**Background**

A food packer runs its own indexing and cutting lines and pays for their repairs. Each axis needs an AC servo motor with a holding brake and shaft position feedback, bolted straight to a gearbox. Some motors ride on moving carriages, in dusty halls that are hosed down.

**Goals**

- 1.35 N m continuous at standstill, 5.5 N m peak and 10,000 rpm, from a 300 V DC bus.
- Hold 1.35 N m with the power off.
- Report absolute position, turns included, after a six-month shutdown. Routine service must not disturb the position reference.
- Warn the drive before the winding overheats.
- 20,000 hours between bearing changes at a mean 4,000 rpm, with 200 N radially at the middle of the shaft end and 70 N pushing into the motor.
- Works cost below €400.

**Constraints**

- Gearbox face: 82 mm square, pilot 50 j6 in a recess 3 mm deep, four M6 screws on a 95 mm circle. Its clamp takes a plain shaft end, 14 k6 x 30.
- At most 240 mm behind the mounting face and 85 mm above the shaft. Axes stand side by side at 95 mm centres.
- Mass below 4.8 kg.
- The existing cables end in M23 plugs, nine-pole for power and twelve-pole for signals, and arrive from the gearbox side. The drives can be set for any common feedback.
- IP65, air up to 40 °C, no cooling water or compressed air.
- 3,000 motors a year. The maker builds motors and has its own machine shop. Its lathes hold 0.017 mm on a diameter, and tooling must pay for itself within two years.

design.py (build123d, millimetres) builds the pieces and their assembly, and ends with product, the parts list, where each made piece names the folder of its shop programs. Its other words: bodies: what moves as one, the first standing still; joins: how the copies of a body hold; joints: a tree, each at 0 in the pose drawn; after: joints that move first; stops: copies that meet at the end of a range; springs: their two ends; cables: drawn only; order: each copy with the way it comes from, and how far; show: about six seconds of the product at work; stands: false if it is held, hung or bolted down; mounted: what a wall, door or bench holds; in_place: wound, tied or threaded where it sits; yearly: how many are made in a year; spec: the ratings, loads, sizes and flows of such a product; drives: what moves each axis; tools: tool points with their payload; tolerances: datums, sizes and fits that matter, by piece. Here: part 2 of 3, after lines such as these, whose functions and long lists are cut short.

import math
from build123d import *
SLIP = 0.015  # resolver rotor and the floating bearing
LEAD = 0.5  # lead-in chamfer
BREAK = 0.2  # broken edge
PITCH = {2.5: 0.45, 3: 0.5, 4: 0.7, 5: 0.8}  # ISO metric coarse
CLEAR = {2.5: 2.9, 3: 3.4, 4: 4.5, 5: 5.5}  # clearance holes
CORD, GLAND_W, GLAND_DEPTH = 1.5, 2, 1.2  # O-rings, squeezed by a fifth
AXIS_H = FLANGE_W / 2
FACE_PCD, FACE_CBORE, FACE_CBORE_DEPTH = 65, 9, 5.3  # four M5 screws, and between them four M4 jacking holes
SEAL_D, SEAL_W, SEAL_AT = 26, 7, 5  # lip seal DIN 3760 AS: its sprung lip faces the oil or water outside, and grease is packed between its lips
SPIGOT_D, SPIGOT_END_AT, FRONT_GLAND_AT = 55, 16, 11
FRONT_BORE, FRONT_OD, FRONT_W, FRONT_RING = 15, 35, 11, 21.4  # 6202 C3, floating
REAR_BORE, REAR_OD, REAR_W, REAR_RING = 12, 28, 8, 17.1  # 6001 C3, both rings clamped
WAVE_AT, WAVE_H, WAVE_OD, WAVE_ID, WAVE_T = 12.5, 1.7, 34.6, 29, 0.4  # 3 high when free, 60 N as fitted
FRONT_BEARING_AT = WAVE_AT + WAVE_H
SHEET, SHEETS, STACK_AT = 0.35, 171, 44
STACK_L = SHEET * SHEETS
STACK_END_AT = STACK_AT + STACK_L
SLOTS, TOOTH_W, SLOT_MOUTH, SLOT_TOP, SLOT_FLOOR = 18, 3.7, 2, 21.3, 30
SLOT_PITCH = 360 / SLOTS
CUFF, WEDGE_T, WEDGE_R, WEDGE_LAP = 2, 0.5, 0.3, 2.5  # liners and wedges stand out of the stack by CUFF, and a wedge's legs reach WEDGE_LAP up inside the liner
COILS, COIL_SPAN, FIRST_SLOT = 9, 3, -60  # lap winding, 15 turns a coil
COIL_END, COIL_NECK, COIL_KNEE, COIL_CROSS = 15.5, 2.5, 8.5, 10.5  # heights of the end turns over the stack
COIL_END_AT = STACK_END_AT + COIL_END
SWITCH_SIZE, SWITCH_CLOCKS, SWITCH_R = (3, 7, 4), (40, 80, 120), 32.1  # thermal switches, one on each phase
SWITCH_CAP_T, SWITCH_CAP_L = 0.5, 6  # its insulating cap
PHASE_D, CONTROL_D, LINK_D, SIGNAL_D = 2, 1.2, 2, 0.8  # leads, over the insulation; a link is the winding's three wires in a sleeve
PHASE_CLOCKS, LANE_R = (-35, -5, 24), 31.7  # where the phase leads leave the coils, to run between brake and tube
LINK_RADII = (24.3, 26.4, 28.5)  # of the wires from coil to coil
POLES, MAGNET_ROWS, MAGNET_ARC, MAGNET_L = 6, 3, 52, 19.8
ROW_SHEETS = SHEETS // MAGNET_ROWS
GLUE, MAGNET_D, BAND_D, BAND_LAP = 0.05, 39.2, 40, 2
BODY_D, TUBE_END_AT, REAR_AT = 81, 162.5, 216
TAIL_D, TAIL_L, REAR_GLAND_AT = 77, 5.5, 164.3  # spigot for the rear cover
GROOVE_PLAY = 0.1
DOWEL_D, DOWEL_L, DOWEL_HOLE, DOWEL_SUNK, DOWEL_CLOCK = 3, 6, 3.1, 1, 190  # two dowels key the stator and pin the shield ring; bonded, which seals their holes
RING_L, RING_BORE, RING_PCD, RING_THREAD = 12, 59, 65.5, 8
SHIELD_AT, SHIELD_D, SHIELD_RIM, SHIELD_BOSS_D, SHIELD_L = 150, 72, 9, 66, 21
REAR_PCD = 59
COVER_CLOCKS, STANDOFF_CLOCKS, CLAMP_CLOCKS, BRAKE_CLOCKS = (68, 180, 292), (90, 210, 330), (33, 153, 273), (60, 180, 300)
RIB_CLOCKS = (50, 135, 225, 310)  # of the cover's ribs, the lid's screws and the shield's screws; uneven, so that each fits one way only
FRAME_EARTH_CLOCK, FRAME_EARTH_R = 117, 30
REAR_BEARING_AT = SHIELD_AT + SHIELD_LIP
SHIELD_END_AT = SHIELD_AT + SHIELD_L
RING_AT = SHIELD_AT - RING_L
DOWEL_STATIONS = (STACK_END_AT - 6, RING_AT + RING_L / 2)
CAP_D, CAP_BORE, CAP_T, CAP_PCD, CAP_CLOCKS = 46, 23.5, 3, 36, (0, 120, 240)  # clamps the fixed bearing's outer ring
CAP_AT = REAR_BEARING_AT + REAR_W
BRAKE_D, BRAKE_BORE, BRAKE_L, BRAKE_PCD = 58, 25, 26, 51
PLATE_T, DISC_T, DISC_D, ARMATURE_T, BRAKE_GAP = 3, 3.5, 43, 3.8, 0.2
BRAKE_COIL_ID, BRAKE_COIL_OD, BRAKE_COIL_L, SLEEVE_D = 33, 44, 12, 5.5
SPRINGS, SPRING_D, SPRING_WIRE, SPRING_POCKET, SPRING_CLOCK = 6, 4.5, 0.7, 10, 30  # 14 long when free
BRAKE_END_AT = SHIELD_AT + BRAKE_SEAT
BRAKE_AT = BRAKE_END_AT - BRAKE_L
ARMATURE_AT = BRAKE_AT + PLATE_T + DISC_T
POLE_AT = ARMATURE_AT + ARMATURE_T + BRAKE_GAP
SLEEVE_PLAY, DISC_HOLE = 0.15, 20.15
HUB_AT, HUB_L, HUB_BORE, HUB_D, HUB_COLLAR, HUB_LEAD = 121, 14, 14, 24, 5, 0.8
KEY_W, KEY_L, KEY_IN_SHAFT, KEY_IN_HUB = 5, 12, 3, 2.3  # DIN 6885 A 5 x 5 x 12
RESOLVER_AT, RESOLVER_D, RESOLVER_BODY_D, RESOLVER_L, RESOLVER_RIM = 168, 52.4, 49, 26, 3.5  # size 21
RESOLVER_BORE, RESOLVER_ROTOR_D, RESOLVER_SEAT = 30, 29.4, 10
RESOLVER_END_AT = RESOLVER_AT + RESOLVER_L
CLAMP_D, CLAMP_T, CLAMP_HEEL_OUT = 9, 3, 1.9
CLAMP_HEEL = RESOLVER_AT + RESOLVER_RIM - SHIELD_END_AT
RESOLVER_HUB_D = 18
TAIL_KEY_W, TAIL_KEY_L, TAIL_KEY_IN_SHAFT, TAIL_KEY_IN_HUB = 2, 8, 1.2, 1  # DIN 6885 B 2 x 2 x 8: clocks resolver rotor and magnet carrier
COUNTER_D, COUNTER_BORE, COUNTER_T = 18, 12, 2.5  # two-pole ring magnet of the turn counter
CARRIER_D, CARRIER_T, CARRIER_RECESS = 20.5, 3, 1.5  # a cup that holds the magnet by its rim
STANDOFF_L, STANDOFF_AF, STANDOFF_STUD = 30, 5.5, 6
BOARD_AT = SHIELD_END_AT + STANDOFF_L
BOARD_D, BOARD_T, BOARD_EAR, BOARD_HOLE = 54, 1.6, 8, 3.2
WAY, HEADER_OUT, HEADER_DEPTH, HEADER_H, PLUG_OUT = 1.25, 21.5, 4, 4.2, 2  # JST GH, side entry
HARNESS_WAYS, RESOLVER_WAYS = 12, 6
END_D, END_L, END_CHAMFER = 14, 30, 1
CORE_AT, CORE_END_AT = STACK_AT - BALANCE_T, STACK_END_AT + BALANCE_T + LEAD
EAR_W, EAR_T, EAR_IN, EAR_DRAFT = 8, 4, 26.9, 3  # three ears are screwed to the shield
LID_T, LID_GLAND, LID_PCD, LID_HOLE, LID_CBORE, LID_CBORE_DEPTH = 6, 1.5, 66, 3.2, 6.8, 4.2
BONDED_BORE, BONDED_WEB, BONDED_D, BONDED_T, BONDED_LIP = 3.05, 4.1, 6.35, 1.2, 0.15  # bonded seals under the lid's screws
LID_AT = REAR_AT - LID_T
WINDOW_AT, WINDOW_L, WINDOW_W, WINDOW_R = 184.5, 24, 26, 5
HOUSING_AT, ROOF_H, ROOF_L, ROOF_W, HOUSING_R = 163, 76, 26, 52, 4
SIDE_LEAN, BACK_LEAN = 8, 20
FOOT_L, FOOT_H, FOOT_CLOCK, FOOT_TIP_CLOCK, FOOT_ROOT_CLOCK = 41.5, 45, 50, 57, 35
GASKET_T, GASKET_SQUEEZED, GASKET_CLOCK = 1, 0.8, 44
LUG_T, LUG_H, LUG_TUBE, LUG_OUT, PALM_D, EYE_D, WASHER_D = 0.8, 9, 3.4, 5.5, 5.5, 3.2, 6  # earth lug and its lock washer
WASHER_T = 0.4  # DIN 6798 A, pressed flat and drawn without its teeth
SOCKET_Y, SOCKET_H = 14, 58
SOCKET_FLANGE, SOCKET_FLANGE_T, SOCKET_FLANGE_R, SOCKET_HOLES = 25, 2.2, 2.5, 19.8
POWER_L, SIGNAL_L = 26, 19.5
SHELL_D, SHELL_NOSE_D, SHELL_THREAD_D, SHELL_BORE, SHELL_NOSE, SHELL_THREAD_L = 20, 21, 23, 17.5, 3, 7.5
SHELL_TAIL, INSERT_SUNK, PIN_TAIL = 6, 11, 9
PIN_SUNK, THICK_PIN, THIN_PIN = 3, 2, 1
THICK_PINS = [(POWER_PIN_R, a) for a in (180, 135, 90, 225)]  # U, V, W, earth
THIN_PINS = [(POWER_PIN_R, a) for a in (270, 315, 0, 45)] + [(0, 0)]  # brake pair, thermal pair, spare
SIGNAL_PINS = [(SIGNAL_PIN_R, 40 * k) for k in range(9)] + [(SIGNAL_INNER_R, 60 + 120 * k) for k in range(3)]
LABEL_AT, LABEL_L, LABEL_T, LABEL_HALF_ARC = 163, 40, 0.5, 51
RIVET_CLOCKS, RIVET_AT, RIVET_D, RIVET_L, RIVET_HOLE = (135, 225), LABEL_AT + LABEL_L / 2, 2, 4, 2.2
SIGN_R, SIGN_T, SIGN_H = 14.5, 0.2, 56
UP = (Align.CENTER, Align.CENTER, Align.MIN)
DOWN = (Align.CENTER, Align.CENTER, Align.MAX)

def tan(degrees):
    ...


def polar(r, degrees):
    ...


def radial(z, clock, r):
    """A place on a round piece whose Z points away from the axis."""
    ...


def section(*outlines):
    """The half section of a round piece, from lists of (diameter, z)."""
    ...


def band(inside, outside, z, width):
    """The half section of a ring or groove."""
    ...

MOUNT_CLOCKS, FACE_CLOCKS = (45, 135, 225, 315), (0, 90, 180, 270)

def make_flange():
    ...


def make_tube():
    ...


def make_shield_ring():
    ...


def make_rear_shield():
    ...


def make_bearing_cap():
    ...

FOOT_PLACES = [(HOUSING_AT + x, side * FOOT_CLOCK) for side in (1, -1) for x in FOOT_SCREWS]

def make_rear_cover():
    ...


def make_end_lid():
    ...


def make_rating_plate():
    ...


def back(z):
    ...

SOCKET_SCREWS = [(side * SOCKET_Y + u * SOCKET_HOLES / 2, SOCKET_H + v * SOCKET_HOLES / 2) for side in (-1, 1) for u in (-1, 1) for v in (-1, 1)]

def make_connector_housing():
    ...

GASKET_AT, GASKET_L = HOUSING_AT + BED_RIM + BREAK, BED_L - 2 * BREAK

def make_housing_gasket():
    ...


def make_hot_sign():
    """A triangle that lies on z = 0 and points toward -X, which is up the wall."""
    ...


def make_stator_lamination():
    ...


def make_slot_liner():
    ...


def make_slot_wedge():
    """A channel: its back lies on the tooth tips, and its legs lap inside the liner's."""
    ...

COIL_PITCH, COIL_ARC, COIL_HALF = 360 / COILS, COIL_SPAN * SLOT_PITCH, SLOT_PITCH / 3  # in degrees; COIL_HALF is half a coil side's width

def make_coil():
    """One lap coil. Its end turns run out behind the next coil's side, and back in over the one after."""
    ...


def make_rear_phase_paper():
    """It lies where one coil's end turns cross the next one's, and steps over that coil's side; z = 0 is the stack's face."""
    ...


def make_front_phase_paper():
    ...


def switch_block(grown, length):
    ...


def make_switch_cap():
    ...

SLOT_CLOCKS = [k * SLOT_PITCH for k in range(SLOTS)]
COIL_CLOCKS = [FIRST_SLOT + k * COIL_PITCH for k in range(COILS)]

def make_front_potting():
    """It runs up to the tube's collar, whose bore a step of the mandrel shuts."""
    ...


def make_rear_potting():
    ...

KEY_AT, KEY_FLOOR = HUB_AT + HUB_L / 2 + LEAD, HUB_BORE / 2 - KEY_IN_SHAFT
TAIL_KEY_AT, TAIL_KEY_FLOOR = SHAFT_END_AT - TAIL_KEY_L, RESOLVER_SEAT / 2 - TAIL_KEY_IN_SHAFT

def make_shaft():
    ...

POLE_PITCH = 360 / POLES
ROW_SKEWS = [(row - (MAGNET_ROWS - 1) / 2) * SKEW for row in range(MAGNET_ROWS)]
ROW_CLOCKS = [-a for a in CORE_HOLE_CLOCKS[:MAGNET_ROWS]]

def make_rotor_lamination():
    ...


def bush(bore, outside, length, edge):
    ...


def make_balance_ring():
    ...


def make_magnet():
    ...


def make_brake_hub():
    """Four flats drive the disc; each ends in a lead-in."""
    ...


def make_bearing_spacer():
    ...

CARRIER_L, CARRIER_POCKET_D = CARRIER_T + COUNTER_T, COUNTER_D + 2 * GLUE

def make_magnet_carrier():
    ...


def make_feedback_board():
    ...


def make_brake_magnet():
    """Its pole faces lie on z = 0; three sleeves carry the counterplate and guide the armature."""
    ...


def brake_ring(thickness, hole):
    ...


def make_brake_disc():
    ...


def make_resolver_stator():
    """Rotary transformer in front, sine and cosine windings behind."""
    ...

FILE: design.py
def make_resolver_rotor():
    with BuildPart() as rotor:
        revolve(band(RESOLVER_SEAT, RESOLVER_HUB_D, 0, RESOLVER_L), Axis.Z)
        for d, z, width in ((RESOLVER_ROTOR_D, 2, 7), (RESOLVER_ROTOR_D - 3, 10.5, 14), (RESOLVER_ROTOR_D, 14, 7)):
            revolve(band(RESOLVER_HUB_D, d, z, width), Axis.Z)
        Box(RESOLVER_SEAT / 2 + TAIL_KEY_IN_HUB, TAIL_KEY_W, RESOLVER_L, align=(Align.MIN, Align.CENTER, Align.MIN), mode=Mode.SUBTRACT)
    return rotor.part


def make_synchro_clamp():
    """A lever: its heel stands on z = 0 beyond the screw, and its nose, toward -X, bears on the resolver's rim."""
    with BuildPart() as clamp:
        Cylinder(CLAMP_D / 2, CLAMP_HEEL + CLAMP_T, align=UP)
        with Locations((CLAMP_HEEL_OUT, 0, 0)):
            Box(CLAMP_D, CLAMP_D, CLAMP_HEEL, align=(Align.MAX, Align.CENTER, Align.MIN), mode=Mode.SUBTRACT)
        Hole(CLEAR[3] / 2)
    return clamp.part


def socket_plate(thickness):
    """The square flange of a receptacle, or the flat seal under it."""
    with BuildPart() as plate:
        with BuildSketch():
            RectangleRounded(SOCKET_FLANGE, SOCKET_FLANGE, SOCKET_FLANGE_R)
            Circle(SHELL_D / 2, mode=Mode.SUBTRACT)
            with GridLocations(SOCKET_HOLES, SOCKET_HOLES, 2, 2):
                Circle(CLEAR[2.5] / 2, mode=Mode.SUBTRACT)
        extrude(amount=thickness)
    return plate.part


def make_shell(length):
    """A receptacle's shell; z = 0 is the back of its flange."""
    mouth = SOCKET_FLANGE_T + length
    thread = mouth - SHELL_NOSE - SHELL_THREAD_L
    with BuildPart() as shell:
        revolve(section([(SHELL_BORE, -SHELL_TAIL), (SHELL_D - 2 * BREAK, -SHELL_TAIL), (SHELL_D - 2 * BREAK, 0), (SHELL_D, 0), (SHELL_D, thread),
                         (SHELL_THREAD_D - 2 * LEAD, thread), (SHELL_THREAD_D, thread + LEAD), (SHELL_THREAD_D, mouth - SHELL_NOSE - 1), (SHELL_NOSE_D, mouth - SHELL_NOSE),
                         (SHELL_NOSE_D, mouth - LEAD), (SHELL_NOSE_D - 2 * LEAD, mouth), (SHELL_BORE + LEAD, mouth), (SHELL_BORE, mouth - LEAD)]), Axis.Z)
    return shell.part


def make_insert(length, *contacts):
    """The insulator, with a keyed collar round the pins. contacts: (diameter, places)."""
    mouth = SOCKET_FLANGE_T + length
    with BuildPart() as insert:
        revolve(section([(0, -SHELL_TAIL), (SHELL_BORE, -SHELL_TAIL), (SHELL_BORE, mouth - 1), (SHELL_BORE - 1, mouth - 1), (SHELL_BORE - 1, mouth - INSERT_SUNK), (0, mouth - INSERT_SUNK)]), Axis.Z)
        with Locations((SHELL_BORE / 2 - 1, 0, 0)):
            Box(1.4, 1.5, mouth - 2, align=UP)
        for d, places in contacts:
            with Locations(*[polar(r, -a) for r, a in places]):
                Hole(d / 2)
    return insert.part


def make_pin(d, length):
    with BuildPart() as pin:
        with Locations((0, 0, -PIN_TAIL)):
            Cylinder(d / 2, PIN_TAIL + SOCKET_FLANGE_T + length - PIN_SUNK, align=UP)
        fillet(pin.edges().sort_by(Axis.Z)[-1], 0.4 * d)
    return pin.part


def plug_block(ways):
    """A JST GH plug with its key rib; the mouth of its socket lies on x = 0, the board on z = 0."""
    with BuildPart() as plug:
        with Locations((PLUG_OUT, 0, HEADER_H / 2)):
            Box(PLUG_OUT + HEADER_DEPTH - 1, (ways + 1) * WAY, HEADER_H - 1.8, align=(Align.MAX, Align.CENTER, Align.CENTER))
            Box(PLUG_OUT + HEADER_DEPTH - 1, 2 * WAY, HEADER_H / 2 - 0.4, align=(Align.MAX, Align.CENTER, Align.MIN))
    return plug.part


def make_header(ways):
    with BuildPart() as header:
        Box(HEADER_DEPTH, (ways + 2.6) * WAY, HEADER_H, align=(Align.MAX, Align.CENTER, Align.MIN))
        add(plug_block(ways), mode=Mode.SUBTRACT)
    return header.part


# ---------------------------------------------------------------- Bought: standard parts

CAP_HEAD = {3: (5.5, 3, 2.5), 5: (8.5, 5, 4)}  # ISO 4762: head diameter, height, key
SUNK_HEAD = {3: (6.72, 1.86, 2), 4: (8.96, 2.48, 2.5)}  # ISO 10642
BUTTON_HEAD = {2.5: (4.7, 1.5, 1.5), 3: (5.7, 1.65, 2)}  # ISO 7380


def screw(m, length, head, key):
    """A socket screw whose head has the outline head, from the shank up."""
    top = head[-1][1]
    with BuildPart() as part:
        revolve(section([(0, -length), (0.76 * m, -length), (m, 0.12 * m - length)], head, [(0, top)]), Axis.Z)
        with BuildSketch(Plane.XY.offset(top)):
            RegularPolygon(key / 2, 6, major_radius=False)
        extrude(amount=-0.5 * m, mode=Mode.SUBTRACT)
    return part.part


def make_cap_screw(m, length):
    d, h, key = CAP_HEAD[m]
    return screw(m, length, [(m, 0), (d, 0), (d, 0.9 * h), (0.9 * d, h)], key)


def make_button_screw(m, length):
    d, h, key = BUTTON_HEAD[m]
    return screw(m, length, [(m, 0), (d, 0), (d, 0.27 * h), (0.81 * d, 0.73 * h), (0.51 * d, h)], key)


def make_sunk_screw(m, length):
    d, h, key = SUNK_HEAD[m]
    return screw(m, length, [(m, -h), (d, 0)], key)


def ball_track(bore, outside):
    """(radius of the ball circle, radius of a ball)."""
    return (bore + outside) / 4, 0.15 * (outside - bore)


def make_inner_ring(bore, outside, width, shoulder):
    with BuildPart() as ring:
        revolve(band(bore, shoulder, 0, width), Axis.Z)
        with Locations((0, 0, width / 2)):
            Torus(*ball_track(bore, outside), mode=Mode.SUBTRACT)
    return ring.part


def make_outer_ring(bore, outside, width, shoulder):
    """With the shields, and the balls as one ring."""
    circle, ball = ball_track(bore, outside)
    with BuildPart() as ring:
        revolve(band(shoulder + 2 * GROOVE_PLAY, outside, 0, width), Axis.Z)
        for z in (0, width - 0.3):
            revolve(band(shoulder, outside + bore - shoulder, z, 0.3), Axis.Z, mode=Mode.SUBTRACT)
        with Locations((0, 0, width / 2)):
            Torus(circle, ball - SLIP)
    return ring.part


def make_wave_spring():
    rise = (WAVE_H - WAVE_T) / 2
    rims = [Edge.make_spline([(*polar(d / 2, a), rise + polar(rise, 3 * a)[0]) for a in range(0, 360, 10)], periodic=True) for d in (WAVE_ID, WAVE_OD)]
    with BuildPart() as spring:
        extrude(Face.make_surface_from_curves(*rims), amount=WAVE_T, dir=(0, 0, 1))
    return spring.part


def make_shaft_seal():
    """The closed back, with the dust lip, lies on z = 0."""
    r, room = FRONT_BORE / 2, (SEAL_D - FRONT_BORE) / 2
    case = [(0.93, 0), (1, 0.1), (1, 0.9), (0.93, 1), (0.76, 1), (0.72, 0.95), (0.72, 0.28)]
    lip = [(0.3, 0.28), (0.25, 0.42), (0.3, 0.56), (0.3, 0.76), (0.36, 0.8), (0.36, 0.88), (0.3, 0.95), (0.23, 0.95), (0, 0.72), (0.205, 0.28), (0.22, 0)]
    with BuildPart() as seal:
        with BuildSketch(Plane.XZ):
            Polygon(*[(r + a * room, b * SEAL_W) for a, b in case], *[(r + a * SEAL_W, b * SEAL_W) for a, b in lip], align=None)
            with Locations((r + 0.34 * SEAL_W, 0.66 * SEAL_W)):
                Circle(0.07 * SEAL_W)  # garter spring
            Polygon(*[(r + a * SEAL_W, b * SEAL_W) for a, b in ((0.25, 0.02), (0.25, 0.2), (0, 0.1), (0, 0.04))], align=None)
        revolve(axis=Axis.Z)
    return seal.part


def make_o_ring(bore):
    with BuildPart() as ring:
        Torus((bore + CORD) / 2, CORD / 2)
    return ring.part


def make_bonded_lip():
    """The rubber inside a bonded seal's steel ring; it stands proud of the ring on both sides."""
    peak = [BONDED_BORE + part * (BONDED_WEB - BONDED_BORE) for part in (0.25, 0.5)]
    half = [(BONDED_BORE, 0.3 * BONDED_T), (peak[0], -BONDED_LIP), (peak[1], -BONDED_LIP), (BONDED_WEB, 0)]
    with BuildPart() as lip:
        revolve(section(half, [(d, BONDED_T - z) for d, z in half[::-1]]), Axis.Z)
    return lip.part


def make_tail_key():
    with BuildPart() as key:
        Box(TAIL_KEY_L, TAIL_KEY_W, TAIL_KEY_W, align=UP)
        chamfer(key.edges().filter_by(Axis.X), BREAK)
    return key.part


def make_key():
    with BuildPart() as key:
        with BuildSketch():
            SlotOverall(KEY_L, KEY_W)
        extrude(amount=KEY_W)
        chamfer(key.edges().filter_by(Plane.XY), 0.3)
    return key.part


def make_dowel():
    with BuildPart() as dowel:
        Cylinder(DOWEL_D / 2, DOWEL_L, align=UP)
        chamfer(dowel.edges().filter_by(GeomType.CIRCLE), 0.3)
    return dowel.part


def make_grooved_pin():
    """ISO 8746 2 x 4."""
    with BuildPart() as pin:
        with BuildSketch(Plane.XZ):
            with BuildLine():
                TangentArc((0, 1.2), (1.75, 0), tangent=(1, 0))
                Polyline((1.75, 0), (RIVET_D / 2, 0), (RIVET_D / 2, 0.6 - RIVET_L), (0.38 * RIVET_D, -RIVET_L), (0, -RIVET_L), (0, 1.2))
            make_face()
        revolve(axis=Axis.Z)
    return pin.part


def make_standoff():
    with BuildPart() as standoff:
        with BuildSketch():
            RegularPolygon(STANDOFF_AF / 2, 6, major_radius=False, rotation=30)
        extrude(amount=STANDOFF_L)
        Cylinder(3 / 2, STANDOFF_STUD, align=DOWN)
        with Locations((0, 0, STANDOFF_L)):
            Hole(3 / 2, STANDOFF_STUD)
    return standoff.part


def make_frame_lug():
    """Bent at a right angle: its palm lies on z = 0, and the wire leaves along +Z."""
    with BuildPart() as lug:
        with BuildSketch():
            Circle(PALM_D / 2)
            Rectangle(LUG_OUT, LUG_TUBE, align=(Align.MIN, Align.CENTER))
            Circle(EYE_D / 2, mode=Mode.SUBTRACT)
        extrude(amount=LUG_T)
        with Locations((LUG_OUT, 0, 0)):
            Cylinder(LUG_TUBE / 2, LUG_H, align=UP)
        with Locations((LUG_OUT, 0, LUG_H)):
            Hole(LUG_TUBE / 2 - LUG_T, LUG_H / 2)
    return lug.part


# ---------------------------------------------------------------- Places in the product

MOTOR = Location(Plane((0, 0, AXIS_H), x_dir=(0, 0, 1), z_dir=(1, 0, 0)))
HOUSING = Pos(HOUSING_AT, 0, AXIS_H)
FLIP = Rot(180, 0, 0)
POWER, SIGNAL = [Location(Plane((HOUSING_AT - GASKET_SQUEEZED, y, AXIS_H + SOCKET_H), x_dir=(0, 0, 1), z_dir=(-1, 0, 0))) for y in (-SOCKET_Y, SOCKET_Y)]
MAGNET_PLACES = [(STACK_AT + STACK_L * (row + 0.5) / MAGNET_ROWS, k * POLE_PITCH + skew) for row, skew in enumerate(ROW_SKEWS) for k in range(POLES)]
SPRING_CLOCKS = [SPRING_CLOCK + 360 / SPRINGS * k for k in range(SPRINGS)]
LID_SEAL_AT = REAR_AT - LID_CBORE_DEPTH
FRAME_EARTH = MOTOR * Rot(0, 0, FRAME_EARTH_CLOCK) * Pos(FRAME_EARTH_R, 0, SHIELD_END_AT) * Rot(0, 0, -75)
BOARD_TOP_AT = BOARD_AT + BOARD_T


def at(station, clock=0, r=0):
    return MOTOR * Rot(0, 0, clock) * Pos(r, 0, station)


def pin_place(socket, r, clock):
    return socket * Pos(*polar(r, -clock))


if __name__ == "__main__":
    stator_lamination, rotor_lamination = make_stator_lamination(), make_rotor_lamination()
    liner, wedge, coil, magnet, balance_ring = make_slot_liner(), make_slot_wedge(), make_coil(), make_magnet(), make_balance_ring()
    spring = bush(SPRING_D - 2 * SPRING_WIRE, SPRING_D, SPRING_POCKET + BRAKE_GAP, 0)
    front_paper, rear_paper = make_front_phase_paper(), make_rear_phase_paper()
    switch_cap, thermal_switch = make_switch_cap(), switch_block(0, SWITCH_SIZE[2])
    clamp, standoff, dowel, rivet = make_synchro_clamp(), make_standoff(), make_dowel(), make_grooved_pin()
    bonded_ring, bonded_lip, cap_screw = bush(BONDED_WEB, BONDED_D, BONDED_T, 0), make_bonded_lip(), make_sunk_screw(3, 10)
    m3x6, m3x8, m3x10, m3x16, m5x12 = *[make_cap_screw(3, n) for n in (6, 8, 10, 16)], make_cap_screw(5, 12)
    m3x35, button_screw = make_button_screw(3, 35), make_button_screw(2.5, 6)
    thick_pin, thin_pin, signal_pin = make_pin(THICK_PIN, POWER_L), make_pin(THIN_PIN, POWER_L), make_pin(THIN_PIN, SIGNAL_L)
    socket_flange, socket_seal, rear_o_ring = socket_plate(SOCKET_FLANGE_T), socket_plate(GASKET_T), make_o_ring(TAIL_D - 2 * CORD)
    assembly = Compound(children=[
        at(0) * make_tube(),  # Tube-1
        at(0) * make_flange(),  # Flange-1
        *[at(FACE_CBORE_DEPTH, a, FACE_PCD / 2) * FLIP * m5x12 for a in FACE_CLOCKS],  # Flange screw
        at(FRONT_GLAND_AT + GLAND_W / 2) * make_o_ring(SPIGOT_D - 2 * CORD),  # Front O-ring-1
        at(SEAL_AT + SEAL_W) * FLIP * make_shaft_seal(),  # Shaft seal-1
        at(WAVE_AT) * make_wave_spring(),  # Wave spring-1
        at(FRONT_BEARING_AT) * make_outer_ring(FRONT_BORE, FRONT_OD, FRONT_W, FRONT_RING),  # Front bearing outer ring-1
        at(FRONT_BEARING_AT) * make_inner_ring(FRONT_BORE, FRONT_OD, FRONT_W, FRONT_RING),  # Front bearing inner ring-1
        *[at(STACK_AT + k * SHEET) * stator_lamination for k in range(SHEETS)],  # Stator lamination
        *[at(STACK_AT - CUFF, a) * liner for a in SLOT_CLOCKS],  # Slot liner
        *[at(STACK_AT - CUFF, a) * wedge for a in SLOT_CLOCKS],  # Slot wedge
        *[at(STACK_AT + STACK_L / 2, a) * coil for a in COIL_CLOCKS],  # Coil
        *[at(STACK_AT, a) * front_paper for a in COIL_CLOCKS],  # Front phase paper
        *[at(STACK_END_AT, a) * rear_paper for a in COIL_CLOCKS],  # Rear phase paper
        *[at(COIL_END_AT, a, SWITCH_R) * switch_cap for a in SWITCH_CLOCKS],  # Switch cap
        *[at(COIL_END_AT + SWITCH_CAP_T, a, SWITCH_R) * thermal_switch for a in SWITCH_CLOCKS],  # Thermal switch
        at(STACK_AT) * make_front_potting(),  # Front potting-1
        at(STACK_END_AT) * make_rear_potting(),  # Rear potting-1
        at(RING_AT) * make_shield_ring(),  # Shield ring-1
        *[MOTOR * radial(station, DOWEL_CLOCK, BODY_D / 2 - DOWEL_SUNK - DOWEL_L) * dowel for station in DOWEL_STATIONS],  # Dowel
        at(0) * make_shaft(),  # Shaft-1
        *[at(station) * balance_ring for station in (CORE_AT, STACK_END_AT)],  # Balance ring
        *[at(STACK_AT + k * SHEET, ROW_CLOCKS[k // ROW_SHEETS]) * rotor_lamination for k in range(SHEETS)],  # Rotor lamination
        *[at(station, a) * magnet for station, a in MAGNET_PLACES],  # Magnet
        at(STACK_AT - BAND_LAP) * bush(MAGNET_D, BAND_D, STACK_L + 2 * BAND_LAP, 0),  # Rotor band-1
        MOTOR * radial(KEY_AT, 0, KEY_FLOOR) * make_key(),  # Key-1
        at(HUB_AT) * make_brake_hub(),  # Brake hub-1
        at(BRAKE_AT) * brake_ring(PLATE_T, CLEAR[3]),  # Brake counterplate-1
        at(BRAKE_AT + PLATE_T) * make_brake_disc(),  # Brake disc-1
        at(ARMATURE_AT) * brake_ring(ARMATURE_T, SLEEVE_D + SLEEVE_PLAY),  # Brake armature-1
        at(POLE_AT) * make_brake_magnet(),  # Brake magnet-1
        at(POLE_AT + LEAD) * bush(BRAKE_COIL_ID, BRAKE_COIL_OD, BRAKE_COIL_L - LEAD, 0),  # Brake coil-1
        *[at(POLE_AT - BRAKE_GAP, a, BRAKE_PCD / 2) * spring for a in SPRING_CLOCKS],  # Brake spring
        *[at(BRAKE_AT, a, BRAKE_PCD / 2) * FLIP * m3x35 for a in BRAKE_CLOCKS],  # Brake screw
        at(SHIELD_AT) * make_rear_shield(),  # Rear shield-1
        *[at(SHIELD_AT + SHIELD_RIM, a, RING_PCD / 2) * m3x16 for a in RIB_CLOCKS],  # Shield screw
        at(REAR_BEARING_AT) * make_outer_ring(REAR_BORE, REAR_OD, REAR_W, REAR_RING),  # Rear bearing outer ring-1
        at(REAR_BEARING_AT) * make_inner_ring(REAR_BORE, REAR_OD, REAR_W, REAR_RING),  # Rear bearing inner ring-1
        at(CAP_AT) * make_bearing_cap(),  # Bearing cap-1
        *[at(CAP_AT + CAP_T, a, CAP_PCD / 2) * cap_screw for a in CAP_CLOCKS],  # Bearing cap screw
        at(CAP_AT) * make_bearing_spacer(),  # Bearing spacer-1
        MOTOR * radial(TAIL_KEY_AT + TAIL_KEY_L / 2, 0, TAIL_KEY_FLOOR) * make_tail_key(),  # Resolver key-1
        at(RESOLVER_AT) * make_resolver_stator(),  # Resolver stator-1
        at(RESOLVER_AT) * make_resolver_rotor(),  # Resolver rotor-1
        *[at(SHIELD_END_AT, a, REAR_PCD / 2) * clamp for a in CLAMP_CLOCKS],  # Synchro clamp
        *[at(SHIELD_END_AT + CLAMP_HEEL + CLAMP_T, a, REAR_PCD / 2) * m3x10 for a in CLAMP_CLOCKS],  # Clamp screw
        at(RESOLVER_END_AT) * make_magnet_carrier(),  # Magnet carrier-1
        at(RESOLVER_END_AT + CARRIER_T) * bush(COUNTER_BORE, COUNTER_D, COUNTER_T, BREAK),  # Counter magnet-1
        at(RESOLVER_END_AT + CARRIER_L) * make_sunk_screw(4, 12),  # Carrier screw-1
        *[at(SHIELD_END_AT, a, REAR_PCD / 2) * standoff for a in STANDOFF_CLOCKS],  # Standoff
        at(BOARD_AT) * make_feedback_board(),  # Feedback board-1
        *[at(BOARD_TOP_AT, a, REAR_PCD / 2) * m3x6 for a in STANDOFF_CLOCKS],  # Board screw
        at(BOARD_TOP_AT, 0, HEADER_OUT) * make_header(HARNESS_WAYS),  # Harness socket-1
        at(BOARD_TOP_AT, 0, HEADER_OUT) * plug_block(HARNESS_WAYS),  # Harness plug-1
        at(BOARD_TOP_AT, 180, HEADER_OUT) * make_header(RESOLVER_WAYS),  # Resolver socket-1
        at(BOARD_TOP_AT, 180, HEADER_OUT) * plug_block(RESOLVER_WAYS),  # Resolver plug-1
        FRAME_EARTH * make_frame_lug(),  # Frame lug-1
        FRAME_EARTH * Pos(0, 0, LUG_T) * bush(EYE_D, WASHER_D, WASHER_T, 0),  # Frame washer-1
        FRAME_EARTH * Pos(0, 0, LUG_T + WASHER_T) * m3x8,  # Frame screw-1
        *[at(station + GLAND_W / 2) * rear_o_ring for station in (REAR_GLAND_AT, LID_AT + LID_GLAND)],  # Rear O-ring
        at(TUBE_END_AT) * make_rear_cover(),  # Rear cover-1
        *[at(SHIELD_END_AT + EAR_T, a, REAR_PCD / 2) * m3x10 for a in COVER_CLOCKS],  # Cover screw
        at(LID_AT) * make_end_lid(),  # End lid-1
        *[at(LID_SEAL_AT, a, LID_PCD / 2) * bonded_ring for a in RIB_CLOCKS],  # Sealing ring
        *[at(LID_SEAL_AT, a, LID_PCD / 2) * bonded_lip for a in RIB_CLOCKS],  # Sealing lip
        *[at(LID_SEAL_AT + BONDED_T, a, LID_PCD / 2) * m3x10 for a in RIB_CLOCKS],  # Lid screw
        at(LABEL_AT, 180) * make_rating_plate(),  # Rating plate-1
        *[MOTOR * radial(RIVET_AT, a, BODY_D / 2 + LABEL_T) * rivet for a in RIVET_CLOCKS],  # Grooved pin
        at(GASKET_AT) * make_housing_gasket(),  # Housing gasket-1
        HOUSING * make_connector_housing(),  # Connector housing-1
        HOUSING * Pos(back(SIGN_H), 0, SIGN_H) * Rot(0, 90 - BACK_LEAN, 0) * make_hot_sign(),  # Hot-surface sign-1
        *[MOTOR * radial(station, a, FOOT_H) * m3x8 for station, a in FOOT_PLACES],  # Foot screw
        *[socket * Pos(0, 0, -GASKET_SQUEEZED) * socket_seal for socket in (POWER, SIGNAL)],  # Receptacle seal
        POWER * socket_flange,  # Power flange-1
        POWER * make_shell(POWER_L),  # Power shell-1
        POWER * make_insert(POWER_L, (THICK_PIN, THICK_PINS), (THIN_PIN, THIN_PINS)),  # Power insert-1
        *[pin_place(POWER, *place) * thick_pin for place in THICK_PINS],  # Power pin
        *[pin_place(POWER, *place) * thin_pin for place in THIN_PINS],  # Control pin
        SIGNAL * socket_flange,  # Signal flange-1
        SIGNAL * make_shell(SIGNAL_L),  # Signal shell-1
        SIGNAL * make_insert(SIGNAL_L, (THIN_PIN, SIGNAL_PINS)),  # Signal insert-1
        *[pin_place(SIGNAL, *place) * signal_pin for place in SIGNAL_PINS],  # Signal pin
        *[Pos(HOUSING_AT - GASKET_SQUEEZED - SOCKET_FLANGE_T, y, AXIS_H + z) * Rot(0, -90, 0) * button_screw for y, z in SOCKET_SCREWS],  # Receptacle screw
    ])


# ---------------------------------------------------------------- Leads

FRONT, REAR, ABOVE, BELOW = [-1, 0, 0], [1, 0, 0], [0, 0, 1], [0, 0, -1]
BEND = 3.1  # radius of a lead's bends, in diameters
WIRE_AT = BOARD_TOP_AT + HEADER_H / 2


def xyz(station, y, h):
    return [station, y, AXIS_H + h]


def spot(station, clock, r):
    h, across = polar(r, clock)
    return xyz(station, -across, h)


def outward(clock):
    h, across = polar(1, clock)
    return [0, -across, h]


def pin_end(socket, place):
    return list((pin_place(socket, *place) * Pos(0, 0, -PIN_TAIL)).position)


def cable(d, colour, points):
    return {"d": d, "finish": f"{colour} plastic", "through": [["stator", list(point), list(way)] for point, way in points]}


def lead(d, colour, *corners):
    """A wire that runs straight from corner to corner, with each corner rounded."""
    corners = [Vector(*corner) for corner in corners]
    ways = [(b - a).normalized() for a, b in zip(corners, corners[1:])]
    bends = [(corner + way * side * BEND * d * tan(before.get_angle(after) / 2), way) for corner, before, after in zip(corners[1:], ways, ways[1:]) for side, way in ((-1, before), (1, after))]
    return cable(d, colour, [(corners[0], ways[0]), *bends, (corners[-1], ways[-1])])


def fold(y, h, turn_at, pin):
    """Back to the far end of the window, up, and forward to a power pin: slack that lets the receptacle be drawn 30 mm out of the housing and wired there."""
    end = pin_end(POWER, pin)
    return xyz(turn_at, y, h), [turn_at, *end[1:]], end


def phase_lead(colour, clock, y, turn_y, turn_at, pin):
    return lead(PHASE_D, colour, spot(COIL_END_AT, clock, LANE_R), spot(BRAKE_AT, clock, LANE_R), xyz(RING_AT - 3, y, LANE_R), xyz(SHIELD_END_AT, y, LANE_R), *fold(turn_y, LANE_R - 3, turn_at, pin))

def control_lead(colour, start, y, pin):
    low, high, end = fold(y, LANE_R + 2.5, WINDOW_AT + 1.5, pin)
    return lead(CONTROL_D, colour, *start, xyz(SHIELD_END_AT - 2, y, LANE_R + 2.5), low, [low[0], y, high[2]], [end[0] + 4, *end[1:]], end)


def brake_lead(colour, y, pin):
    return control_lead(colour, [xyz(BRAKE_END_AT + run, y, BRAKE_D / 2 - 1.5) for run in (0, 4)], y, pin)


SWITCH_END_AT = COIL_END_AT + SWITCH_CAP_T + SWITCH_SIZE[2]


def switch_link(clock):
    """From one thermal switch to the next: the three are in series."""
    start, end = clock + 3, clock + COIL_PITCH - 3
    return lead(CONTROL_D, "white", *[spot(station, a, SWITCH_R) for station, a in ((SWITCH_END_AT, start), (BRAKE_AT + 3, start), (BRAKE_AT + 3, end), (SWITCH_END_AT, end))])


def thermal_lead(side, steps, y, pin):
    """From a switch that lies steps slots beyond the first one, back past the first and up to its pin."""
    clocks = [SWITCH_CLOCKS[0] + side + SLOT_PITCH * k for k in range(steps, -1, -1)]
    start = [spot(SWITCH_END_AT, clocks[0], SWITCH_R), *[spot(BRAKE_AT + 4 + side / 2, a, SWITCH_R) for a in clocks]]
    return control_lead("white", [*start, xyz(RING_AT - 2.5 + side / 4, y, LANE_R - 0.5), xyz(SHIELD_AT + 3, y, LANE_R - 0.5)], y, pin)


def earth_lead():
    """From its pin down through the window, inside a rib and outside a standoff to the frame screw."""
    end, foot = pin_end(POWER, THICK_PINS[3]), list((FRAME_EARTH * Pos(LUG_OUT, 0, LUG_H)).position)
    return lead(PHASE_D, "green", end, [WINDOW_AT - 3, *end[1:]], xyz(WINDOW_AT - 3, end[1] + 0.7, 26), spot(WINDOW_AT + 2, RIB_CLOCKS[0] - 4, 27), spot(WINDOW_AT + 6, RIB_CLOCKS[0] + 14, 27.5),
                spot(WINDOW_AT + 12, STANDOFF_CLOCKS[0] - 4, 35.7), [WINDOW_AT + 12, *foot[1:]], foot)


def link(station, r, start, end):
    """A sleeved wire from coil to coil, tied on the end turns."""
    steps = round((end - start) / SLOT_PITCH)
    clocks = [start + (end - start) * k / steps for k in range(steps + 1)]
    return cable(LINK_D, "yellow", [(spot(station, a, r), outward(a + 90)) for a in clocks])


def signal_lead(k, pin):
    """The harness keeps to the far side of the window, in two rows."""
    y, end, row = (k - (HARNESS_WAYS - 1) / 2) * WAY, pin_end(SIGNAL, pin), k % 2
    lane, turn_at, h = 4 + 1.1 * (k // 2), WINDOW_AT + 7.5 + 1.5 * row, 30.5 + 2 * row
    return lead(SIGNAL_D, "grey", xyz(WIRE_AT, y, HEADER_OUT + PLUG_OUT), xyz(WIRE_AT, y, h), xyz(turn_at + 4, lane, h), xyz(turn_at, lane, h + 2),
                xyz(turn_at, lane, 45), [turn_at - 6, *end[1:]], end)


def resolver_lead(k):
    y, low = (k - (RESOLVER_WAYS - 1) / 2) * WAY, -BOARD_D / 2 - 3
    return lead(SIGNAL_D, "white", xyz(RESOLVER_END_AT - 4, y, -RESOLVER_BODY_D / 2), xyz(RESOLVER_END_AT - 4, y, low), xyz(WIRE_AT, y, low), xyz(WIRE_AT, y, -HEADER_OUT - PLUG_OUT))


TURN_CLOCKS = [a + 2.5 * SLOT_PITCH for a in COIL_CLOCKS]  # the middle of each coil's inner end turn
HARNESS_PINS = (2, 0, 3, 8, 1, 10, 9, 11, 4, 7, 5, 6)  # the signal pin of each way of the harness plug
LEADS = [
    *[phase_lead(*row) for row in zip(("black", "brown", "grey"), PHASE_CLOCKS, (5, 2.6, 0.2), (2.6, -0.4, -3.8), (WINDOW_AT + 5.5, WINDOW_AT + 5.5, WINDOW_AT + 8), THICK_PINS)],
    earth_lead(),
    *[brake_lead(*row) for row in zip(("red", "blue"), (-2, -3.4), THIN_PINS[:2])],
    *[thermal_lead(*row) for row in zip((-3, 3), (0, 4), (-4.8, -6.2), THIN_PINS[2:4])],
    *[switch_link(a) for a in SWITCH_CLOCKS[:-1]],
    *[link(COIL_END_AT + LINK_D / 2, LINK_RADII[k % 3], TURN_CLOCKS[k] + 4, TURN_CLOCKS[k + 3] - 4) for k in range(COILS - 3)],
    *[link(STACK_AT - COIL_END - LINK_D / 2, LINK_RADII[1], TURN_CLOCKS[k], TURN_CLOCKS[k + 1]) for k in (6, 7)],  # star point
    *[signal_lead(k, SIGNAL_PINS[pin]) for k, pin in enumerate(HARNESS_PINS)],
    *[resolver_lead(k) for k in range(RESOLVER_WAYS)],
]


# ---------------------------------------------------------------- Product

def copies(name, count):
    return [f"{name}-{k + 1}" for k in range(count)]


def put(names, way=None, travel=None):
    step = {"put": [names] if isinstance(names, str) else names}
    return {**step, "from": way, "travel": travel} if way else step


def bought(name, material, finish, grams, **more):
    return {"bought": name, "material": material, "finish": finish, "grams": grams, **more}


def made(folder, material, finish):
    return {"folder": folder, "material": material, "finish": finish}


STATOR_SHEETS, ROTOR_SHEETS = copies("Stator lamination", SHEETS), copies("Rotor lamination", SHEETS)
FRONT_PAPERS, REAR_PAPERS, POTTING = copies("Front phase paper", COILS), copies("Rear phase paper", COILS), ["Front potting-1", "Rear potting-1"]
LINERS, WEDGES, WINDING, MAGNETS = copies("Slot liner", SLOTS), copies("Slot wedge", SLOTS), copies("Coil", COILS), copies("Magnet", len(MAGNET_PLACES))
RESIN = "filled epoxy potting resin, class F, 20 kV a mm"
LID_SEAL = "bonded seal M3, 3.05 x 6.35 x 1.2, fkm"
BRAKE = "spring-applied holding brake 1.8 N m, 24 V 9 W, 58 x 26"
RESOLVER = "brushless resolver size 21, bore 10 with keyway 2, 7 V 10 kHz, 20000 rpm"
POWER_SOCKET = "M23 flange receptacle, 9 male pins, 630 V 30 A, IP67"
SIGNAL_SOCKET = "M23 flange receptacle, 12 male pins, 160 V 7 A, IP67"
BRAKE_PARTS = ["Brake magnet-1", "Brake coil-1", *copies("Brake spring", SPRINGS), "Brake armature-1", "Brake disc-1", "Brake counterplate-1"]
POWER_PARTS = ["Power flange-1", "Power shell-1", "Power insert-1", *copies("Power pin", len(THICK_PINS)), *copies("Control pin", len(THIN_PINS))]
SIGNAL_PARTS = ["Signal flange-1", "Signal shell-1", "Signal insert-1", *copies("Signal pin", len(SIGNAL_PINS))]
BLACK = "#2b272b paint"

product = {
    "name": "AC servo motor with holding brake and multiturn resolver",
    "yearly": 3000,
    "pieces": {
        "Tube": made("tube", "aluminium 6061-T6", BLACK),
        "Flange": made("flange", "aluminium A356", "aluminium"),
        "Rear shield": made("rear_shield", "aluminium 6061-T6", "aluminium"),
        "Shield ring": made("shield_ring", "aluminium 6061-T6", "aluminium"),
        "Bearing cap": made("bearing_cap", "structural steel S355", "zinc steel"),
        "Bearing spacer": made("bearing_spacer", "free-cutting steel 11SMnPb30", "blackened steel"),
        "Rear cover": made("rear_cover", "aluminium A380", BLACK),
        "End lid": made("end_lid", "aluminium 6061-T6", BLACK),
        "Connector housing": made("connector_housing", "aluminium A380", BLACK),
        "Housing gasket": made("housing_gasket", "rubber NBR", "black rubber"),  # 40 Shore A
        "Rating plate": made("rating_plate", "aluminium 1050-H14", "#3a3438 paint"),
        "Hot-surface sign": bought("hot-surface sign ISO 7010 W017, 25 a side, self-adhesive polyester film, 150 C", "PET", "yellow plastic", 0.1),
        "Stator lamination": made("stator_lamination", "electrical steel M270-35A", "steel"),
        "Slot liner": made("slot_liner", "PET", "white plastic"),  # liners and phase papers are polyester film faced with aramid paper, for class F
        "Slot wedge": made("slot_wedge", "PET", "white plastic"),
        "Front phase paper": made("front_phase_paper", "PET", "white plastic"),
        "Rear phase paper": made("rear_phase_paper", "PET", "white plastic"),
        "Shaft": made("shaft", "alloy steel 42CrMo4", "steel"),
        "Rotor lamination": made("rotor_lamination", "electrical steel M270-35A", "steel"),
        "Balance ring": made("balance_ring", "brass C360", "brass"),
        "Brake hub": made("brake_hub", "steel C45", "blackened steel"),
        "Magnet carrier": made("magnet_carrier", "aluminium 6061-T6", "aluminium"),
        "Feedback board": made("feedback_board", "FR4", "green plastic"),
        "Coil": bought("enamelled copper winding wire 3 x 0.63, class F, 15 turns", "copper", "copper", 30),
        "Thermal switch": bought("bimetal thermal switch, opens at 135 C, 24 V 1 A", "brass", "white plastic", 0.5),
        "Switch cap": bought("insulating cap for thermal switch, three layers of polyimide and aramid, 0.5 thick, 4 kV", "polyimide", "#c98a2b plastic", 0.1),
        "Front potting": bought(RESIN, "epoxy resin", "#7a3b1e plastic", 42),
        "Rear potting": bought(RESIN, "epoxy resin", "#7a3b1e plastic", 45),
        "Magnet": bought("rare-earth arc magnet NdFeB 38UH, R19.6 x R16.8 x 19.8, 52 degrees", "neodymium", "nickel", 6.9),
        "Rotor band": bought("resin-impregnated glass banding tape 0.2 x 10, two layers", "glass fibre and epoxy", "#b9a45c plastic", 6),
        "Counter magnet": bought("ring magnet 18 x 12 x 2.5, magnetised across, neodymium N35SH, 150 C", "neodymium", "nickel", 2.6),
        "Brake magnet": bought(BRAKE, "mild steel S235", "zinc steel", 190),
        "Brake coil": bought(BRAKE, "copper, potted", "copper", 45),
        "Brake spring": bought(BRAKE, "spring steel", "steel", 0.3),
        "Brake armature": bought(BRAKE, "mild steel S235", "steel", 62),
        "Brake disc": bought(BRAKE, "friction lining", "#5a4630 plastic", 9),
        "Brake counterplate": bought(BRAKE, "mild steel S235", "steel", 50),
        "Resolver stator": bought(RESOLVER, "steel and copper", "steel", 150),
        "Resolver rotor": bought(RESOLVER, "steel and copper", "copper", 60),
        "Synchro clamp": bought("synchro clamp 9 x 3.5 for M3", "stainless steel 303", "stainless steel", 1.3),
        "Power flange": bought(POWER_SOCKET, "zinc", BLACK, 4),
        "Power shell": bought(POWER_SOCKET, "brass", "nickel", 26),
        "Power insert": bought(POWER_SOCKET, "PA6-GF30 V0", "black plastic", 7),
        "Power pin": bought(POWER_SOCKET, "brass", "gold", 0.9),
        "Control pin": bought(POWER_SOCKET, "brass", "gold", 0.2),
        "Signal flange": bought(SIGNAL_SOCKET, "zinc", BLACK, 4),
        "Signal shell": bought(SIGNAL_SOCKET, "brass", "nickel", 22),
        "Signal insert": bought(SIGNAL_SOCKET, "PA6-GF30 V0", "black plastic", 5),
        "Signal pin": bought(SIGNAL_SOCKET, "brass", "gold", 0.2),
        "Receptacle seal": bought("flat seal 25 x 25 x 1 for M23 flange receptacle", "rubber NBR", "black rubber", 0.4),
        "Harness socket": bought("JST GH board socket SM12B-GHS-TB, 12 ways, 50 V 1 A", "PA6-GF30 V0", "white plastic", 0.4),
        "Harness plug": bought("JST GH plug GHR-12V-S, 12 ways, 50 V 1 A", "PBT-GF30 V0", "white plastic", 0.2),
        "Resolver socket": bought("JST GH board socket SM06B-GHS-TB, 6 ways, 50 V 1 A", "PA6-GF30 V0", "white plastic", 0.2),
        "Resolver plug": bought("JST GH plug GHR-06V-S, 6 ways, 50 V 1 A", "PBT-GF30 V0", "white plastic", 0.1),
        "Frame lug": bought("bare ring terminal 1.5 mm2, M3, bent at a right angle", "copper, tinned", "tin", 0.7),
        "Front bearing outer ring": {"bought": "BEARING 6202"},
        "Front bearing inner ring": {"bought": "BEARING 6202"},
        "Rear bearing outer ring": {"bought": "BEARING 6001"},
        "Rear bearing inner ring": {"bought": "BEARING 6001"},
        "Wave spring": bought("wave spring washer for bearing 6202, 34.6 x 29 x 0.4, 3 high, 60 N at 1.7", "spring steel", "bright steel", 0.9, flexible=True),
        "Shaft seal": bought("rotary shaft seal 15 x 26 x 7, type AS, fkm", "rubber FKM", "black rubber", 5.5),
        "Front O-ring": {"bought": "ORING 52x1.5"},
        "Rear O-ring": {"bought": "ORING 74x1.5"},
        "Sealing ring": bought(LID_SEAL, "mild steel", "zinc steel", 0.17),
        "Sealing lip": bought(LID_SEAL, "rubber FKM", "black rubber", 0.01),
        "Resolver key": bought("square-ended parallel key DIN6885 B 2 x 2 x 8, steel C45", "steel C45", "bright steel", 0.25),
        "Key": bought("parallel key DIN6885 A 5 x 5 x 12, steel C45", "steel C45", "bright steel", 2.1),
        "Dowel": {"bought": "ISO2338 3x6"},
        "Grooved pin": bought("grooved pin 2 x 4, round head, steel, ISO 8746", "mild steel", "blackened steel", 0.15),
        "Standoff": bought("male-female hexagon standoff M3 x 30 + 6, 5.5 across flats, brass", "brass", "brass", 6.7, threads=[
            {"male": True, "d": 3, "pitch": PITCH[3], "from": [0, 0, 0], "to": [0, 0, -STANDOFF_STUD]},
            {"male": False, "d": 3, "pitch": PITCH[3], "from": [0, 0, STANDOFF_L], "to": [0, 0, STANDOFF_L - STANDOFF_STUD]}]),
        # All screws but the earth screw, which has a lock washer, and the lid's go in with threadlocker; it is left off the joins
        "Flange screw": {"bought": "ISO4762 M5x12", "finish": "blackened steel"},
        "Brake screw": {"bought": "ISO7380 M3x35"},  # low heads, which stay clear of the potting
        "Clamp screw": {"bought": "ISO4762 M3x10"},
        "Carrier screw": {"bought": "ISO10642 M4x12"},
        "Board screw": {"bought": "ISO4762 M3x6"},
        "Shield screw": {"bought": "ISO4762 M3x16"},
        "Bearing cap screw": {"bought": "ISO10642 M3x10"},
        "Cover screw": {"bought": "ISO4762 M3x10"},
        "Lid screw": {"bought": "ISO4762 M3x10", "finish": "blackened steel"},
        "Foot screw": {"bought": "ISO4762 M3x8", "finish": "blackened steel"},
        "Frame screw": {"bought": "ISO4762 M3x8"},
        "Frame washer": bought("serrated lock washer M3, DIN 6798 A, 3.2 x 6 x 0.4", "spring steel", "zinc steel", 0.06),
        "Receptacle screw": {"bought": "ISO7380 M2.5x6", "finish": "blackened steel"},
    },
    "bodies": {
        "stator": ["Tube-1"],
        "rotor": ["Shaft-1", *ROTOR_SHEETS, *MAGNETS, "Rotor band-1", *copies("Balance ring", 2), "Front bearing inner ring-1", "Rear bearing inner ring-1", "Key-1", "Brake hub-1",
                  "Brake disc-1", "Bearing spacer-1", "Resolver key-1", "Resolver rotor-1", "Magnet carrier-1", "Counter magnet-1", "Carrier screw-1"],
        "armature": ["Brake armature-1"],
    },
    "joins": [
        *[[a, b, "glue"] for a, b in zip(STATOR_SHEETS, STATOR_SHEETS[1:])],  # self-bonding varnish
        *[[sheet, "Tube-1", "press"] for sheet in STATOR_SHEETS],  # shrunk in, with the tube at 140 C
        ["Shield ring-1", "Tube-1", "press"],  # shrunk in at the same heat
        *[[liner, STATOR_SHEETS[0], "glue"] for liner in LINERS],  # the potting resin is drawn through the slots under vacuum, and holds them along the whole stack
        *[[name, pieces[(round(a / SLOT_PITCH) + side) % SLOTS], "glue"] for name, a in zip(WINDING, COIL_CLOCKS) for side in (0, COIL_SPAN) for pieces in (LINERS, WEDGES)],
        *[[paper, name, "glue"] for papers in (FRONT_PAPERS, REAR_PAPERS) for paper, name in zip(papers, WINDING)],
        *[[resin, name, "glue"] for resin in POTTING for name in (*WINDING, "Tube-1")],
        *[[f"Thermal switch-{k}", f"Switch cap-{k}", "glue"] for k in (1, 2, 3)],
        *[[f"Switch cap-{k}", f"Coil-{k + 2}", "glue"] for k in (1, 2, 3)],  # coils 3 to 5 are of three phases
        ["Hot-surface sign-1", "Connector housing-1", "glue"],
        *[[piece, "Shaft-1", "press"] for piece in (*ROTOR_SHEETS, *copies("Balance ring", 2), "Brake hub-1", "Front bearing inner ring-1", "Rear bearing inner ring-1")],
        ["Rear bearing outer ring-1", "Rear shield-1", "press"],
        ["Key-1", "Shaft-1", "press"],  # h9 in a P9 keyway, both drawn at the nominal size
        *[[name, ROTOR_SHEETS[int((station - STACK_AT) / SHEET)], "magnet"] for name, (station, _) in zip(MAGNETS, MAGNET_PLACES)],  # each is bedded in glue on all the sheets under it
        *[["Rotor band-1", name, "glue"] for name in MAGNETS + copies("Balance ring", 2)],
        ["Counter magnet-1", "Magnet carrier-1", "glue"],  # with its north pole over the carrier's slot
        ["Shaft seal-1", "Flange-1", "press"],  # its rubber case is sold 0.2 over the bore
        *[[name, "Tube-1", "glue"] for name in copies("Dowel", 2)],  # heat-resistant epoxy
        *[[name, "Rear cover-1", "press"] for name in copies("Grooved pin", 2)],
        *[[f"{name} socket-1", "Feedback board-1", "solder"] for name in ("Harness", "Resolver")],
        *[[f"{name} plug-1", f"{name} socket-1", "press"] for name in ("Harness", "Resolver")],  # each plug is held by its own latch
    ],
    "joints": [
        {"name": "shaft", "type": "hinge", "on": "stator", "moves": "rotor", "at": xyz(0, 0, 0), "axis": REAR, "after": {"brake": BRAKE_GAP}},
        {"name": "brake", "type": "slide", "on": "stator", "moves": "armature", "at": xyz(ARMATURE_AT, 0, 0), "axis": REAR, "range": [0, BRAKE_GAP]},  # its coil draws it open
    ],
    "stops": [
        {"joint": "brake", "at": 0, "between": ["Brake armature-1", "Brake disc-1"]},
        {"joint": "brake", "at": BRAKE_GAP, "between": ["Brake armature-1", "Brake magnet-1"]},
    ],
    "springs": [{"copy": name, "from": ["stator", spot(POLE_AT + SPRING_POCKET, a, BRAKE_PCD / 2)], "to": ["armature", spot(POLE_AT - BRAKE_GAP, a, BRAKE_PCD / 2)]}
                for name, a in zip(copies("Brake spring", SPRINGS), SPRING_CLOCKS)],
    # 45 turns a phase at 0.8 T, less the skew and with the magnets warm, give 0.19 N m/A: 7 A at standstill, 29 A at peak
    "drives": [{"joint": "shaft", "by": ["Coil-1", "Magnet-1"], "rated": 1.35, "peak": 5.5, "speed": 10000 * 6, "brake": True}],
    "tools": [{"on": "Shaft-1", "at": xyz(-END_L / 2, 0, 0), "payload_kg": 20}],
    # Rails, all from the drive in the cabinet, whose stop circuit removes torque and drops the brake supply:
    #   U, V, W   inverter on a 300 V bus, 7 A, 29 A peak   power pins 1 to 3, 1.5 mm2 leads to coils 1 to 3; sleeved links of 3 x 0.63 from coil to coil; coils 7 to 9 meet in the star
    #   earth     power pin 4, 1.5 mm2 lead to the frame screw in the rear shield; shield, ring, tube, cover and connector housing meet on bare faces under their own screws
    #   brake     24 V 0.4 A from the drive's brake output, which has the varistor   control pins 1 and 2, red and blue leads
    #   thermal   24 V 10 mA loop to the drive's monitor input   control pins 3 and 4, white leads to the three thermal switches in series; these and the brake's have 600 V PTFE insulation
    #   feedback  8 V 20 mA and an RS-485 pair for turn count, cell voltage and motor data; resolver excitation 7 V 10 kHz, sine and cosine   signal pins, grey leads, harness plug, board, resolver plug, white leads
    #   counter   3 V from the cell on the board while the 8 V rail is off
    "cables": LEADS,
    "order": [
        put("Tube-1"),
        put("Dowel-1", outward(DOWEL_CLOCK), 10),
        {"group": "wound stator", "steps": [
            put(STATOR_SHEETS[0]),
            *[put(name, REAR, 2) for name in STATOR_SHEETS[1:]],
            put(LINERS, REAR, 65),
            *[{"put": [name], "in_place": "wound"} for name in WINDING],  # wound on a former and drawn in through the slot mouths
            put(WEDGES, REAR, 80),
            put(FRONT_PAPERS, FRONT, 15),
            put(REAR_PAPERS, REAR, 15),
            put(copies("Switch cap", 3), REAR, 5),
            put(copies("Thermal switch", 3), REAR, 10),
        ]},
        put("@wound stator", REAR, 145),
        put("Shield ring-1", REAR, 35),
        put("Dowel-2", outward(DOWEL_CLOCK), 10),
        *[{"put": [name], "in_place": "poured"} for name in POTTING],
        {"group": "rotor and shield", "steps": [
            put("Shaft-1"),
            *[put(name, REAR, 160) for name in ("Balance ring-1", *ROTOR_SHEETS, "Balance ring-2")],
            *[put(name, outward(a), 10) for name, (_, a) in zip(MAGNETS, MAGNET_PLACES)],
            {"put": ["Rotor band-1"], "in_place": "wound"},
            put(["Front bearing inner ring-1", "Front bearing outer ring-1"], FRONT, 60),
            put("Key-1", ABOVE, 10),
            put("Brake hub-1", REAR, 80),
            put(BRAKE_PARTS, REAR, 75),  # by hand, in view and with its coil on, so that the disc finds the hub; it waits 2 mm forward while the bearing is pressed on
            {"group": "shield and bearing", "steps": [
                put("Rear shield-1"),
                put(["Rear bearing inner ring-1", "Rear bearing outer ring-1"], REAR, 20),
                put("Bearing cap-1", REAR, 10),
                put(copies("Bearing cap screw", 3), REAR, 20),
            ]},
            put("@shield and bearing", REAR, 50),  # pressed by the inner ring, through the cap
            put(copies("Brake screw", 3), FRONT, 40),
        ]},
        put("@rotor and shield", REAR, 205),
        put(copies("Shield screw", 4), REAR, 30),
